We need a blank for the empty 3.5-inch hot-plug drive bays in our servers. Most machines ship with several bays unfilled. Left open, they let cooling air take a short cut, let radio noise out, and let a finger reach the live backplane. We'll need about 500,000 a year. It's a throwaway item to the customer, so it has to be cheap.

The bay is fixed. It's 104.4 to 105 mm wide and 28 mm high, bare metal all round. Ledges 4 mm high and 2.5 mm wide run along the foot of both side walls. Seen from the front they start 15 mm back on the right and 19.5 mm back on the left. The right wall has the opening that drives lock into: 5.5 to 13.5 mm back, from the floor up to 5 mm. Stay within 100 mm of depth and 50 g. Nothing may stand out in front of the cage, because a cover closes over it. Leave room for our 28 x 13 mm part-number sticker.

People swap these with the server running, one hand, no tools, one straight pull. Pushing it in should take under 30 N and letting it go under 15 N at the fingers, but a 30 N tug mustn't pull it out. It may sit for years and must still work then. It should pass roughly the air a drive does, 0.5 to 1.5 l/s at 30 Pa. For the noise it has to touch the cage metal on all four sides, with contacts no more than 6 mm apart along the top and bottom. The body material must be UL 94 V-0.

---

## What the bay and the hand ask for

Positions are from the centre of the cage's front opening: x rearward, y to the left seen from the front, z up. The bay's floor and roof are then at z = -14 and +14.

- **Going in:** under 30 N, past a bare metal lip.
- **Staying in:** a 30 N pull on the lock opening in the right wall.
- **Coming out:** one hand releases and pulls, with nothing in front of x = 0. The grip must be sunk into the face.
- **Years at rest:** plastic creeps under a standing load, so the latch must rest unstressed and the permanent contact springs must be metal.

## An open frame, not a box or a plug

The front is 104 x 27 mm, which leaves 0.2 to 0.5 mm a side in width and 0.5 mm above and below. Its face lies 1.1 mm behind the cage's front. A tug can draw the blank forward by the hook's 0.3 mm of play in the lock opening and its heel's 0.6 mm of travel, and a face level with the cage would then hold the cover off. The grip loses that depth: the thumb's pocket is 12.6 mm deep.

A short plug would save material but sit askew. With 1 mm of total play, a 40 mm guided length lets one end of the front lead the other by 1 / 40 x 104 = 2.6 mm. At 87 mm deep, about 84 mm of it guided, that falls to 1.2 mm.

A closed box of that depth is too heavy. A floor and a lid 1.5 mm thick add 100 x 85 x 1.5 x 0.00118 = 15 g each, and the open blank, shield included, already comes to 32 g. So two 2 mm side walls, a rear wall and the front make a rectangle without floor or lid. A flat web at half height stiffens the rear wall. The side walls' rear corners are cut back 3 mm above and below, and 1.2 x 3 mm on the outside, to find the bay.

## Touching metal on four sides

| Option | Verdict |
|---|---|
| Folded steel body | The same walls in 0.6 mm steel weigh 8,500 x 0.6 x 0.00785 = 40 g, before a latch spring and a sunk grip are added as further pieces |
| Metal-plated plastic fingers | 1 mm thick, 12 mm long, bent 2 mm: strain 3 x 1 x 2 / (2 x 12²) = 2%, held for years; they creep |
| Conductive foam | Four strips to cut and stick, sheared at every insertion |
| **Plastic frame with one folded spring strip** | Chosen: two made pieces, and the strip snaps on |

The strip is 301 stainless, 0.15 mm thick. Its panel lies on the back of a block behind the front. Its flanges run forward over the block, fold back behind the front's rim and rise as two rows of 19 fingers at 5 mm pitch. Free crests stand at z = ±16, so the bay presses each row in by 2 mm.

With a rigid root, a finger 11.4 mm long sees 3 x 190,000 x 0.15 x 2 / (2 x 11.4²) = 660 MPa, against a yield of about 965. With the blank 0.5 mm up or down, one row is bent 2.5 mm and sees 820 MPa. The fold gives as well, so the true figures are lower. A strip ties the finger tips so that none snags singly, and the rear slope of 24° lets the lip press them down.

Three fingers at each end reach the cage through windows in the side walls. Their crests stand 0.8 mm outside the walls. The strip's eyes are 2 mm wide on 1 mm barbs, which would let it slide 0.5 mm to either side, so the pair nearest the latch is only 1.2 mm wide and holds it within 0.1 mm.

## A latch that is part of the frame

A separate slider and spring would add two pieces. A leaf running lengthwise in the side wall would be longer, but the end fingers' window leaves only 2.3 mm of wall below it.

So the leaf hangs vertically beside the grip: 1.3 mm thick and more at the foot, about 7 mm wide, rooted at the top. The hook at its foot stands 1.8 mm outside the wall. A ramp of about 20° bends it in on insertion, then it springs into the opening and rests free. In a pull, the hook's heel comes to bear on the block after about 0.6 mm, so the leaf doesn't carry the load alone.

An arm runs from the foot to a ridged paddle in a finger mouth 23 mm wide and 18 mm high. The thumb goes into a 20 x 21 mm pocket beyond a fixed rib, and the hand pinches paddle against rib.

The paddle's height matters. The leaf is 20 mm long from root to arm. A push at two thirds of that above the arm, z = 3.3, only bends the leaf into an S and the hook stays put. The paddle therefore ends at z = 1.

Pressed 5 mm above the arm, moving the hook 2.3 mm takes 2,400 x 1.32 x 2.3 / (20² x (20/3 - 5/2)) = 4.4 N. The root then sees 4.4 x 15 x 6 / (7 x 1.3²) = 33 MPa.

Pressed at the paddle's top edge, the leaf is bent hard where it meets the arm, 10 mm below the push. At 1.3 mm thick, the brief's 15 N would make 15 x 10 x 6 / (7.4 x 1.3²) = 72 MPa there, above the resin's yield of about 60. So below the paddle's top the leaf thickens, to 1.7 mm at the arm: 15 x 10 x 6 / (7.4 x 1.7²) = 42 MPa. The corner's 0.8 mm radius raises that; by how much has to be worked out. The thicker foot hardly changes the 4.4 N.

The arm runs on past the paddle as a toe, which stops on the rib after 2.3 mm at its tightest. That is 0.5 mm more than the hook stands out, and it limits the leaf's bend.

## Letting a drive's worth of air through

Twenty-four slots of 1.5 x 6.4 mm narrow to about 205 mm² in all at the back of the front. Flow is 0.65 x 205e-6 x √(2 x 30 / 1.2) = 0.94 l/s. The 3 mm holes in the panel behind lower this somewhat. The air leaves over and under the rear wall, which is lower than the side walls.

## Making 500,000 a year

| Piece | Material | Process | What it asks of the shape |
|---|---|---|---|
| Frame | PC-ABS V0 | Injection moulding, opening along z, three slides (front, two sides) | Parting at half height; 0.5° draft, 1° along the slides; block cored to 1.3 mm ribs |
| Shield | 301 stainless spring strip | Progressive die; multi-slide closes the folds | Inside radii of 4 thicknesses or more, 8 at the root of the end fingers, which bend along the grain |
| Label | PET, self-adhesive | Bought kiss-cut on a roll | A clear area of 28 x 13 mm on the wall |

## Fitting a wide spring into a closed rectangle

1. Set the frame in a nest.
2. Lower the shield askew, left fingers into their window.
3. Swing the right end home. The flanges snap over six barbs, and the right fingers slide along the wall and spring into their window.
4. Stick the label inside the left wall.

In step 3 the right fingers give 2.8 mm. Their crests lie 5 mm behind the panel, so their root turns 0.56 rad. Two slits free a tongue 18 mm long to take this: 190,000 x 0.075 x 0.56 / 18 = 440 MPa. At 8 mm it would pass yield. The left fingers go in first. In the bay they give at most 0.8 mm, 4.5 mm behind the panel, and 8 mm is enough there: 190,000 x 0.075 x 0.18 / 8 = 320 MPa.

## Check against the brief

| Target | Verdict |
|---|---|
| Bay fit, depth under 100 mm | Met as drawn: 104 x 27 mm front in 104.4 x 28 mm at the tightest, rear end 88 mm back. Moulding tolerance and warp must stay within the 0.4 mm |
| Under 50 g | Met: 32 g (frame about 20 cm³ x 1.18, strip about 8.5 g) |
| Nothing in front of the cage | Missed at worst: the face lies 1.1 mm back, and a tug can bring the latch end forward by 0.3 + 0.6 = 0.9 mm. But the hook holds that end only. In the widest bay the other end can lead it by 1.2 mm, and then stands 0.9 + 1.2 - 1.1 = 1.0 mm proud. The face must lie 2.3 mm back against hook and stops. The front is too thin to give that alone; how the strip and the block behind it make room has to be worked out |
| No finger to the backplane | Met: the slots are 1.5 mm wide, and both grip pockets are closed behind |
| Push in under 30 N | Missed at worst: estimated 15 to 19 N at a friction of 0.3, but up to 32 N at 0.5. To cover that, the rows must press less; how much has to be worked out |
| Hold 30 N | To be tested: the hook engages 1.3 to 1.6 mm centred, 0.8 mm at worst |
| One hand, no tools, release under 15 N | To be tested: 4.4 N low on the paddle; at its top edge, 11 mm above the arm, the same sum gives 12 N to move the hook 1.8 mm, and the thicker foot lowers that a little |
| Works after years | To be tested; the latch rests unstressed |
| 0.5 to 1.5 l/s | To be tested: the slots' 0.94 l/s, less the loss in the panel's holes, plus leaks round the latch |
| Contact on four sides | Missed at worst: all four sides touch when it is centred, but pushed fully aside in the widest bay, one side's end fingers fall 0.2 mm short, and 0.3 mm if the shield has slid the same way by the 0.1 mm that its close eyes allow. The crests must stand 1.3 mm out, past the 1 mm of play; that adds to the push-in force. The short left fingers then need a longer, gentler rear slope for the bay's lip to swing them in, and a longer window. Their shape and their way in at assembly have to be worked out |
| Contacts within 6 mm | Missed at the latch end, where about 9 mm has none; 5 mm along the rows. One more finger there, above and below, must halve the gap; its way past the latch has to be worked out |
| UL 94 V-0 | Met if the resin grade is rated V-0 down to 1 mm, about the thinnest wall |
| Sticker | Met: the left wall is 22.5 mm high and clear from 26 to 70 mm back |
| Cheap | Not costed; two made pieces, no screws. Quotes for pieces and tools are needed before release |

Weak spots that stay open:

- The bars above and below the side windows are only 2.8 and 2.3 mm high. A knock on a corner while the blank is out of the bay may overstress them. Drops must be tried; if the bars yield, they must thicken inward.
- The right-hand stop against the ledge is the foot of the block. It overlaps the ledge by 0.7 to 1 mm when centred, and by 0.2 mm when pushed fully left in the widest bay. The foot must reach further right, clear of the hook, and needs trying in a real bay.
- The slits that free the end tongues are 18 and 8 mm long, and they leak more noise than the round holes. The buyer must name the noise limit, and the leak be measured against it; if it is too much, the 18 mm slits must be shortened as far as yield allows.
- A 15 N pinch at the paddle's top edge also bends the leaf's upper end, 7.5 mm above the push: 15 x 7.5 x 6 / (7 x 1.3²) = 57 MPa, only just under the yield of about 60. That end must thicken too; how far, within the 15 N, has to be worked out. Then it needs trying with repeated pinches.
- With its face set back, the front is 1.6 mm thick over ribs of 1.3 mm, so sink marks may show. The cover hides them; whether that will do is a question for the buyer.

## A front that can skew out, and gaps in the contact

The model that follows doesn't have four changes in the table yet: the front set further back, the taller end fingers, the added fingers at the latch and the softer rows. The first three hold up its release: the front, because a skewed blank can hold the cover off, and the fingers, because without them the cage isn't touched everywhere the brief asks. The softer rows hold it up too: the estimate for a dry bay already passes 30 N, and the new fingers add to it. The leaf's thicker upper end and the block's wider foot aren't in the model either, and hold up its release as well.

design.py (build123d, millimetres) builds the pieces and their assembly, and ends with product, the parts list, where each made piece names the folder of its shop programs. Its other words: joins: how the copies of a body hold; flexible: thin and springy; order: each copy with the way it comes from, and how far; show: about six seconds of the product at work; stands: false if it is held, hung or bolted down; mounted: what a wall, door or bench holds; part_of: the larger machine; limbs: a latch, tab or flap that bends as part of its piece; yearly: how many are made in a year; spec: the ratings, loads, sizes and flows of such a product; turn: leaves its place by turning; tools: tool points with their payload.

FILE: design.py
"""Blank for a 3.5-inch hot-plug drive bay. X runs from the cage's front to the rear; z = 0 is half height, where the mould parts."""

from math import radians, tan

from build123d import *


# Frame
WIDTH, DEPTH, HEIGHT = 104, 88, 27  # the side walls run in the server maker's own LFF bay
WALL = 2
DRAFT, SLIDE_DRAFT = 0.5, 1
LEAN, SLIDE_LEAN = tan(radians(DRAFT)), tan(radians(SLIDE_DRAFT))
CORNER_R = 0.6
SIDE_Z = (-9.5, 13)
LEAD_IN, LEAD_IN_SIDE = 3, 1.2
SKIRT_X, SKIRT_Z = 19.5, -13  # under the far wall; it and the block's near foot stop against the ends of the bay's guides
WINDOW_Z, WINDOW_H, WINDOW_R = 1.5, 17.4, 1.2
WINDOW_END = {-1: 29.5, 1: 26}  # near and far side
WEB_X, WEB, GUSSET = 75, 1.6, 5
MARK_X, MARK_D, MARK_DEPTH = 82, 7, 0.2
MARK_Y = (-40, 9, 45)

# Bezel, and the block behind it that carries the shield
FACE_X = 1.1  # the face lies behind the cage's front, so that the cover still closes after a straight tug; a skewed one needs more
BEZEL, BEZEL_R = 3, 0.5  # the bezel's back, and its rounded edge
BLOCK_X, BLOCK_H, BLOCK_CHAMFER = 15, 23.4, 0.8
WINDOW_FRONT = {-1: (BLOCK_X, WINDOW_R), 1: (BLOCK_X - WALL * SLIDE_LEAN, CORNER_R)}  # each window's front edge and its corners; the shield lies on the far one
FIELD_W, FIELD_H, FIELD_DEPTH = 100, 23, 0.3  # sunk field in the face
RIB, RIB_PITCH = 1.3, 13  # ribs and web behind the face
GRIP_Y = -23  # the rib that the thumb bears on
POCKET_X, MOUTH_R = 12.8, 1  # pockets for finger and thumb
THUMB_W, THUMB_H = 20, 21  # walled all round
FINGER_Y, FINGER_H = (-47.6, GRIP_Y - RIB), 18
THUMB_Y = GRIP_Y + (RIB + THUMB_W) / 2
RIB_Y = [GRIP_Y, *(GRIP_Y + RIB + THUMB_W + RIB_PITCH * i for i in range(4))]
VENT_W, VENT_H, VENT_PITCH = 1.5, 6.4, (3.8, 9.4)  # they pass about as much air as a drive does
VENT_Y = [y + RIB_PITCH / 2 for y in RIB_Y[1:]]
CATCH_X, CATCH_L, CATCH_W, CATCH_H = 8, 2.5, 1, 0.6  # barbs that hold the shield
CATCH_Y = RIB_Y[::2]

# Latch: a leaf that hangs from a bar, with the hook at its foot and an arm to the paddle
BAR_Y, BAR = -50.8, 1.8
LEAF, FOOT = 1.3, 1.8  # its thickness, and that at its foot, which a push high on the paddle bends hard
LEAF_X = (4.2, 11.6)
ROOT_Z, ROOT_R = 10, 1
BRIDGE_Y = (-46, -39)
HOOK_X = (5.8, 12.2)  # under a pull its heel bears on the block
HOOK_Z = -12.9  # it dips as it swings, and stays within the bezel's height
HOOK_OUT, HOOK_IN, HOOK_LAND, HOOK_BACK = 1.8, 0.3, 0.6, -48.5  # the ramp runs from inside the guide face to outside it
HOOK_CORE = (3, 1.6, 1.8)  # hollow in its underside
ARM, ARM_R, SILL_Z = 2.2, 0.8, -FINGER_H / 2  # the arm's top is level with the mouth's sill, which carries the finger
PADDLE, PADDLE_Z = 2.2, 1  # it reaches past the middle of a fingertip
RIDGE_R, RIDGE_PITCH = 0.5, 2.5  # grip on the paddle
TOE = 1.5  # the arm runs on past the paddle, so that the stop on the grip rib lies at the hook's height
TRAVEL, SWING = 2.5, 7.5  # of toe and hook to the stop in mm, and of the leaf in degrees
ARM_Z = SILL_Z - ARM
TOE_Y = GRIP_Y - RIB / 2 - TRAVEL
PADDLE_Y = TOE_Y - TOE
HINGE_Z = 8.5  # the leaf bends along its length and its bar twists; it is swung about this height

# Shield. A leg is a straight length, then a bend: degrees (+ toward the panel's front face) and inside radius
STRIP, BEND_R = 0.15, 0.6
PANEL_W, PANEL_H = 98, 21.6
ROW_Y = (-43, PANEL_W / 2)
ROW_MID = sum(ROW_Y) / 2
ROW_LEGS = [
    ((BLOCK_H - PANEL_H) / 2 - BEND_R, 90, BEND_R),  # panel's margin
    (10.2, -90, BEND_R),  # flange, forward over the block
    (0.2, -77, BEND_R),  # open hem, in two strokes
    (11.4, -37, 2),  # rise to the crest
    (5.2, -35, BEND_R),  # fall to the strip that ties the tips
    (1.2, 0, 0),  # its edge, turned in from hands and from the bay's lip
]
SLITS, SLIT_PITCH, SLIT_W = 18, 5, 0.8
SLIT_X = (4.5, 19.6)
PRESS = 12  # degrees by which the bay presses a row in, until its crest is nearly flush with the bezel
SLIT_Y = [ROW_MID + SLIT_PITCH * (i - (SLITS - 1) / 2) for i in range(SLITS)]
EYE_L, EYE_W, EYE_PLAY = 3.3, (1.2, 2, 2), 0.4  # openings for the barbs; the near pair fits closely and places the shield sideways
END_LEGS = {  # the tips lie inside the guide faces
    -1: [(0.2, -57, 1.2), (3.9, -52, 2), (4, 0, 0)],
    1: [(1.4, -71, 1.2), (3.1, -55, 2), (1.8, 0, 0)],  # the short fingers start far out in their window, so that the bay's lip swings them in
}
END_W, END_PITCH, END_ROOT = 3.5, 6.2, 1.2
TIP_R = 0.8
END_Z = [WINDOW_Z + END_PITCH * i for i in (-1, 0, 1)]
COMB_Z = (END_Z[0] - END_W / 2, END_Z[-1] + END_W / 2)
TONGUE = {-1: 18, 1: 8}  # each end of the panel is a spring for its fingers; the near ones give a wall's thickness more as the shield is fitted
RELIEF_W = 1  # slits that free the tongues
RELIEF_Z = (COMB_Z[0] - RELIEF_W / 2, COMB_Z[1] + RELIEF_W / 2)
HOLE_D, HOLE_PITCH = 3, (4, 3.6)
HOLE_ROWS = [(-2, 1, 9), (-1, -37, 21), (0, -39, 22), (1, -37, 21), (2, 1, 9)]  # row, first place, count; the outer rows lie behind the vents only
HOLES = [(y + HOLE_PITCH[0] * i, HOLE_PITCH[1] * row) for row, y, count in HOLE_ROWS for i in range(count)]

# Label, inside the far wall
LABEL_L, LABEL_H, LABEL_R, LABEL_T = 28, 13, 1.5, 0.1
LABEL_X, LABEL_Z = 40.5, 1.75

INSIDE = WIDTH / 2 - WALL
OVER_FLANGE = BLOCK_H / 2 + 2 * STRIP
LIFT = 16


def drafted(a, b, low, high, hollow=False):
    """Corners of a section from a to b, drafted up and down from the parting."""
    lean = -LEAN if hollow else LEAN
    return [(b - lean * abs(z), z) for z in (low, 0, high)] + [(a + lean * abs(z), z) for z in (high, 0, low)]


def span(u, v):
    """Corners of the rectangle over two ranges."""
    return [(u[0], v[0]), (u[1], v[0]), (u[1], v[1]), (u[0], v[1])]


def upright(a, b, low, high):
    """Corners of a section from a to b at its foot, drafted upward."""
    lean = LEAN * (high - low)
    return [(a, low), (b, low), (b - lean, high), (a + lean, high)]


def lead_in(side):
    """Corners of the wedge that is cut off the near (-1) or far (1) wall's rear end, seen along Z."""
    return [(DEPTH - LEAD_IN, side * WIDTH / 2), (DEPTH, side * WIDTH / 2), (DEPTH, side * (WIDTH / 2 - LEAD_IN_SIDE))][::-side]


def face_openings(depth):
    """The finger's mouth and the groups of air slots, to that depth, and the thumb's pocket."""
    with BuildPart() as openings:
        with BuildSketch(Plane.YZ):
            with Locations((sum(FINGER_Y) / 2, 0)):
                RectangleRounded(FINGER_Y[1] - FINGER_Y[0], FINGER_H, MOUTH_R)
            with Locations([(y, 0) for y in VENT_Y]), GridLocations(*VENT_PITCH, 3, 2):
                RectangleRounded(VENT_W, VENT_H, CORNER_R)
        extrude(amount=depth, taper=SLIDE_DRAFT)
        with BuildSketch(Plane.YZ), Locations((THUMB_Y, 0)):
            RectangleRounded(THUMB_W, THUMB_H, MOUTH_R)
        extrude(amount=BLOCK_X - RIB, taper=SLIDE_DRAFT)
    return openings.part


def window(side):
    """Opening for the end fingers in the near (-1) or far (1) wall."""
    front, front_r = WINDOW_FRONT[side]
    with BuildPart() as opening:
        with BuildSketch(Plane.XZ.offset(-side * WIDTH / 2)) as outline:
            with Locations(((front + WINDOW_END[side]) / 2, WINDOW_Z)):
                Rectangle(WINDOW_END[side] - front, WINDOW_H)
            fillet(outline.vertices().group_by(Axis.X)[0], front_r)
            fillet(outline.vertices().group_by(Axis.X)[-1], WINDOW_R)
        extrude(amount=side * WALL, taper=SLIDE_DRAFT)
    return opening.part


def make_block():
    """Block behind the face, cored to ribs and a web behind the vents, with its barbs."""
    with BuildPart() as block:
        with BuildSketch():
            Polygon(span((FACE_X + FIELD_DEPTH, BLOCK_X), (BAR_Y, WIDTH / 2 - RIB / 2)), align=None)
        extrude(amount=BLOCK_H / 2, taper=DRAFT)
        chamfer(block.edges().group_by(Axis.Z)[-1].sort_by(Axis.X)[-1], BLOCK_CHAMFER)
        with BuildSketch(Plane.XY.offset(BLOCK_H / 2)):
            for a, b in zip(RIB_Y[1:], [*RIB_Y[2:], INSIDE + RIB / 4]):
                with Locations((BEZEL + BLOCK_X, (a + b) / 2)):
                    RectangleRounded(2 * BLOCK_X, b - a - RIB, CORNER_R)
        extrude(amount=(RIB - BLOCK_H) / 2, taper=DRAFT, mode=Mode.SUBTRACT)
        for y in CATCH_Y:
            with BuildSketch(Plane.XZ.offset(-y)), Locations((CATCH_X, BLOCK_H / 2)):
                Polygon((0, 0), (CATCH_L, 0), (CATCH_L / 5, CATCH_H), (0, CATCH_H), align=None)
            extrude(amount=CATCH_W / 2, both=True)
        mirror(about=Plane.XY)
    return block.part


def on_leaf(z, thick=0):
    """A point on the leaf's drafted inner face, or that thickness outside it."""
    return (BAR_Y + BAR + LEAN * (SIDE_Z[1] - z) - thick, z)


def make_latch():
    """Leaf with its root bar, arm, paddle and hook."""
    top = SIDE_Z[1]
    with BuildPart() as latch:
        with BuildSketch(Plane.YZ) as section:
            Polygon(on_leaf(ARM_Z), on_leaf(top), on_leaf(top, BAR), on_leaf(ROOT_Z, BAR), on_leaf(HINGE_Z, LEAF), on_leaf(PADDLE_Z, LEAF), on_leaf(ARM_Z, FOOT), align=None)
            Polygon(upright(BAR_Y + BAR, TOE_Y, ARM_Z, SILL_Z), align=None)
            Polygon(upright(PADDLE_Y - PADDLE, PADDLE_Y, SILL_Z, PADDLE_Z), align=None)
            fillet(section.vertices().group_by(Axis.Y)[1].sort_by(Axis.X)[:-1], ARM_R)
        extrude(amount=BLOCK_X, dir=(1, 0, SLIDE_LEAN))
        with BuildSketch(Plane.XZ) as face:
            Polygon(upright(*LEAF_X, ARM_Z, top), align=None)
            Polygon(span((BEZEL - 1, POCKET_X + 1), (ROOT_Z, top)), align=None)
            fillet(face.vertices().group_by(Axis.Y)[1].sort_by(Axis.X)[1:3], ROOT_R)
        extrude(amount=WIDTH, mode=Mode.INTERSECT)
        with BuildSketch(Plane.XY.offset(SILL_Z)), Locations((sum(LEAF_X) / 2, PADDLE_Y - PADDLE)), GridLocations(RIDGE_PITCH, 0, 3, 1):
            Circle(RIDGE_R)
        extrude(amount=PADDLE_Z - SILL_Z - RIDGE_R, taper=SLIDE_DRAFT)
        # Hook: square to the front, a ramp to the rear
        with BuildSketch(Plane.XY.offset(SIDE_Z[0])):
            tip = -WIDTH / 2 - HOOK_OUT
            Polygon((HOOK_X[0], tip), (HOOK_X[0] + HOOK_LAND, tip), (HOOK_X[1], HOOK_IN - WIDTH / 2), (HOOK_X[1], HOOK_BACK), (HOOK_X[0], HOOK_BACK), align=None)
        extrude(amount=HOOK_Z - SIDE_Z[0], taper=DRAFT)
        with BuildSketch(Plane.XY.offset(HOOK_Z)), Locations((sum(HOOK_X) / 2, BAR_Y + HOOK_IN)):
            RectangleRounded(*HOOK_CORE[:2], CORNER_R)
        extrude(amount=HOOK_CORE[2], taper=DRAFT, mode=Mode.SUBTRACT)
    return latch.part


def make_frame():
    rear_z = (SIDE_Z[0] + LEAD_IN, SIDE_Z[1] - LEAD_IN)
    with BuildPart() as frame:
        # Side walls, with lead-ins at the rear
        with BuildSketch(Plane.XZ):
            Polygon((BEZEL, SIDE_Z[0]), (DEPTH - LEAD_IN, SIDE_Z[0]), *drafted(0, DEPTH, *rear_z)[:3], (DEPTH - LEAD_IN, SIDE_Z[1]), (BEZEL, SIDE_Z[1]), align=None)
        extrude(amount=WIDTH / 2, both=True)
        with BuildSketch(Plane.XZ.offset(-WIDTH / 2)):
            Polygon((BEZEL, SKIRT_Z), *drafted(0, SKIRT_X, SKIRT_Z, 1)[:2], (BEZEL, 0), align=None)
        extrude(amount=2 * WALL)
        with BuildSketch(Plane.YZ):
            Polygon(drafted(-INSIDE, INSIDE, -HEIGHT / 2, HEIGHT / 2, hollow=True), align=None)
        extrude(amount=DEPTH, mode=Mode.SUBTRACT)

        # Rear wall, and its web with gussets and the ejectors' marks
        with BuildSketch(Plane.XZ):
            Polygon(drafted(DEPTH - WEB, DEPTH, *rear_z), align=None)
        extrude(amount=WIDTH / 2, both=True)
        with BuildSketch():
            edge = [(WEB_X, INSIDE - GUSSET), (WEB_X - GUSSET - 1, INSIDE + 1), (DEPTH - 1, INSIDE + 1)]
            Polygon(*[(x, -y) for x, y in edge], *edge[::-1], align=None)
        extrude(amount=WEB / 2, both=True)
        roots = frame.edges().filter_by_position(Axis.X, WEB_X, DEPTH - WEB / 2).filter_by_position(Axis.Y, -INSIDE - WALL / 2, INSIDE + WALL / 2)
        fillet([e for e in roots.filter_by_position(Axis.Z, *rear_z, inclusive=(False, False)) if e.is_interior], CORNER_R)
        with Locations([(MARK_X, y, WEB / 2) for y in MARK_Y]):
            Cylinder(MARK_D / 2, 2 * MARK_DEPTH, mode=Mode.SUBTRACT)

        # Sideways lead-ins
        with BuildSketch():
            for side in (-1, 1):
                Polygon(lead_in(side), align=None)
        extrude(amount=HEIGHT / 2, both=True, mode=Mode.SUBTRACT)

        # Block, with the latch's well cored from above and below
        add(make_block())
        for z in (SIDE_Z[1], -HEIGHT / 2):
            with BuildSketch(Plane.XY.offset(z)):
                Polygon(span((BEZEL, POCKET_X), (-WIDTH, GRIP_Y - RIB / 2)), align=None)
            extrude(amount=SIDE_Z[0] - z, taper=DRAFT, mode=Mode.SUBTRACT)

        # Bezel, with its field, mouths and vents
        with BuildSketch(Plane.YZ.offset(BEZEL)):
            Rectangle(WIDTH, HEIGHT)
        extrude(amount=FACE_X - BEZEL, taper=SLIDE_DRAFT)
        fillet(frame.faces().sort_by(Axis.X)[0].edges(), BEZEL_R)
        with BuildSketch(Plane.YZ):
            RectangleRounded(FIELD_W, FIELD_H, MOUTH_R)
        extrude(amount=FACE_X + FIELD_DEPTH, taper=SLIDE_DRAFT, mode=Mode.SUBTRACT)
        add(face_openings(LEAF_X[0]), mode=Mode.SUBTRACT)

        # Windows for the shield's end fingers
        add([window(side) for side in WINDOW_END], mode=Mode.SUBTRACT)

        # Latch, and the bridge over its arm
        add(make_latch())
        with BuildSketch(Plane.XZ.offset(-BRIDGE_Y[1])):
            Polygon(*[(x, FINGER_H / 2 - SLIDE_LEAN * x) for x in (BEZEL, POCKET_X)], (POCKET_X, BLOCK_H / 2), (BEZEL, BLOCK_H / 2), align=None)
        extrude(amount=BRIDGE_Y[1] - BRIDGE_Y[0])
    return frame.part


def strip_line(start, legs):
    """Middle of the strip, from the panel's edge outward."""
    at, heading = (BLOCK_X + STRIP / 2, start), 90
    with BuildLine() as line:
        for length, angle, radius in legs:
            edge = PolarLine(at, length, heading)
            if angle:
                edge = JernArc(edge @ 1, edge % 1, radius + STRIP / 2, angle)
            at, heading = edge @ 1, heading + angle
    return line.edges()


def make_row():
    """Upper flange, hem and row of fingers."""
    with BuildPart() as row:
        with BuildSketch(Plane.XZ.offset(-ROW_Y[1])):
            trace(strip_line(PANEL_H / 2, ROW_LEGS), STRIP)
        extrude(amount=ROW_Y[1] - ROW_Y[0], dir=(0, -1, 0))
        fillet(row.edges().filter_by(lambda e: e.length < 2 * STRIP).group_by(Axis.X)[-1], TIP_R)
        with BuildSketch(Plane.XY.offset(OVER_FLANGE)), Locations([(sum(SLIT_X) / 2, y) for y in SLIT_Y]):
            SlotOverall(SLIT_X[1] - SLIT_X[0], SLIT_W)
        extrude(amount=HEIGHT, mode=Mode.SUBTRACT)
        for y, width in zip(CATCH_Y, EYE_W):
            with Locations((CATCH_X - EYE_PLAY + EYE_L / 2, y, BLOCK_H / 2)):
                Box(EYE_L, width, BEND_R, mode=Mode.SUBTRACT)
    return row.part


def make_end(legs):
    """Three end fingers on their common root, as they stand on the far side."""
    with BuildPart() as end:
        for z in END_Z:
            with BuildSketch(Plane.XY.offset(z)):
                trace(strip_line(PANEL_W / 2, legs), STRIP)
            extrude(amount=END_W / 2, both=True)
        fillet(end.edges().filter_by(lambda e: e.length < 2 * STRIP).group_by(Axis.X)[-1], TIP_R)
        with BuildSketch(Plane.XY.offset(WINDOW_Z)):
            trace(strip_line(PANEL_W / 2, [legs[0], (END_ROOT, 0, 0)]), STRIP)
        extrude(amount=END_PITCH + END_W / 2, both=True)
    return end.part


def make_shield():
    with BuildPart() as shield:
        with BuildSketch(Plane.YZ.offset(BLOCK_X)):
            Polygon(span(ROW_Y, (-PANEL_H / 2, PANEL_H / 2)), align=None)
            Polygon(span((-PANEL_W / 2, ROW_Y[0]), (-PANEL_H / 2, COMB_Z[1])), align=None)
            for side, length in TONGUE.items():
                with Locations([(side * PANEL_W / 2, z) for z in RELIEF_Z]):
                    SlotOverall(2 * length, RELIEF_W, mode=Mode.SUBTRACT)
            with Locations(HOLES):
                Circle(HOLE_D / 2, mode=Mode.SUBTRACT)
        extrude(amount=STRIP)
        add(row := make_row())
        mirror(row, Plane.XY)
        add(make_end(END_LEGS[1]))
        mirror(make_end(END_LEGS[-1]), Plane.XZ)
    return shield.part


def make_label():
    with BuildPart() as label:
        with BuildSketch():
            RectangleRounded(LABEL_L, LABEL_H, LABEL_R)
        extrude(amount=LABEL_T)
    return label.part


if __name__ == "__main__":
    assembly = Compound(children=[
        Location((0, 0, LIFT)) * make_frame(),  # Frame-1
        Location((0, 0, LIFT)) * make_shield(),  # EMI shield-1
        Location((LABEL_X, INSIDE, LIFT + LABEL_Z), (90, 0, 0)) * make_label(),  # Label-1
    ])

product = {
    "name": "3.5-inch drive bay blank",
    "yearly": 500000,
    "part_of": "server",
    "stands": False,
    "mounted": ["Frame-1"],  # not bolted: the bay's guides and the hook hold it, and it slides out
    "pieces": {
        "Frame": {"folder": "frame", "material": "PC-ABS V0", "finish": "black plastic"},
        "EMI shield": {"folder": "emi_shield", "material": "stainless spring steel 301", "finish": "stainless steel", "flexible": True},
        "Label": {"bought": "self-adhesive polyester label 28 x 13, kiss-cut on a roll", "material": "PET", "finish": "white plastic", "grams": 0.05},
    },
    "joins": [["EMI shield-1", "Frame-1", "snap"], ["Label-1", "Frame-1", "glue"]],  # the label is self-adhesive
    # The latch's toe stops on the grip rib. The fingers of a row are tied at their tips; the six end fingers give up to 0.8 too
    "limbs": [{
        "name": "latch", "of": "Frame-1",
        "box": [[LEAF_X[0] - 0.5, -WIDTH / 2 - HOOK_OUT - 1, -HEIGHT / 2 - 1], [HOOK_X[1] + 0.2, TOE_Y + 0.5, HINGE_Z]],
        "at": [sum(LEAF_X) / 2, BAR_Y + BAR - LEAF / 2, LIFT + HINGE_Z], "axis": [1, 0, 0], "range": [0, SWING],
    }, *({
        "name": name, "of": "EMI shield-1",
        "box": [[SLIT_X[0] + SLIT_W, -WIDTH / 2, min(side * OVER_FLANGE, side * HEIGHT)], [2 * BLOCK_X, WIDTH / 2, max(side * OVER_FLANGE, side * HEIGHT)]],
        "at": [SLIT_X[0] + SLIT_W, 0, LIFT + side * HEIGHT / 2], "axis": [0, side, 0], "range": [0, PRESS],
    } for name, side in (("upper fingers", 1), ("lower fingers", -1)))],
    "order": [
        {"put": ["Frame-1"]},
        # The shield goes in askew, its far fingers into their window, and is swung home; the near fingers slide along the wall and spring into theirs
        {"put": ["EMI shield-1"], "turn": {"at": [BLOCK_X + 5, INSIDE + WALL / 2, LIFT], "axis": [0, 0, 1], "angle": 21}, "path": [[0, -3, 0], [11.5, 0, 0], [0, 0, 35]]},
        {"put": ["Label-1"], "path": [[0, -5, 0], [0, 0, 25]]},
    ],
    "show": [
        {"move": {"latch": SWING, "upper fingers": PRESS, "lower fingers": PRESS}, "seconds": 1.5},  # going in
        {"move": {"latch": 0}, "seconds": 0.5},  # click
        {"move": {"latch": SWING}, "seconds": 1.5},  # pinched
        {"move": {"upper fingers": 0, "lower fingers": 0}, "seconds": 1.5},  # pulled out
        {"move": {"latch": 0}, "seconds": 1},
    ],
    "spec": {  # no "mates": the bay follows no public standard
        "size": [DEPTH - FACE_X, 106.6, 2 * LIFT], "grams": 32, "watts": 0,
        "swap": {"pull": [-1, 0, 0], "grip": "Frame-1", "release": "latch", "tools": False},  # gripped by pinching the paddle against the grip rib
        "air": {"in": [-1, 0, 0], "watts": 0},  # it carries off no heat, and meters the bypass to about 1 l/s
    },
}
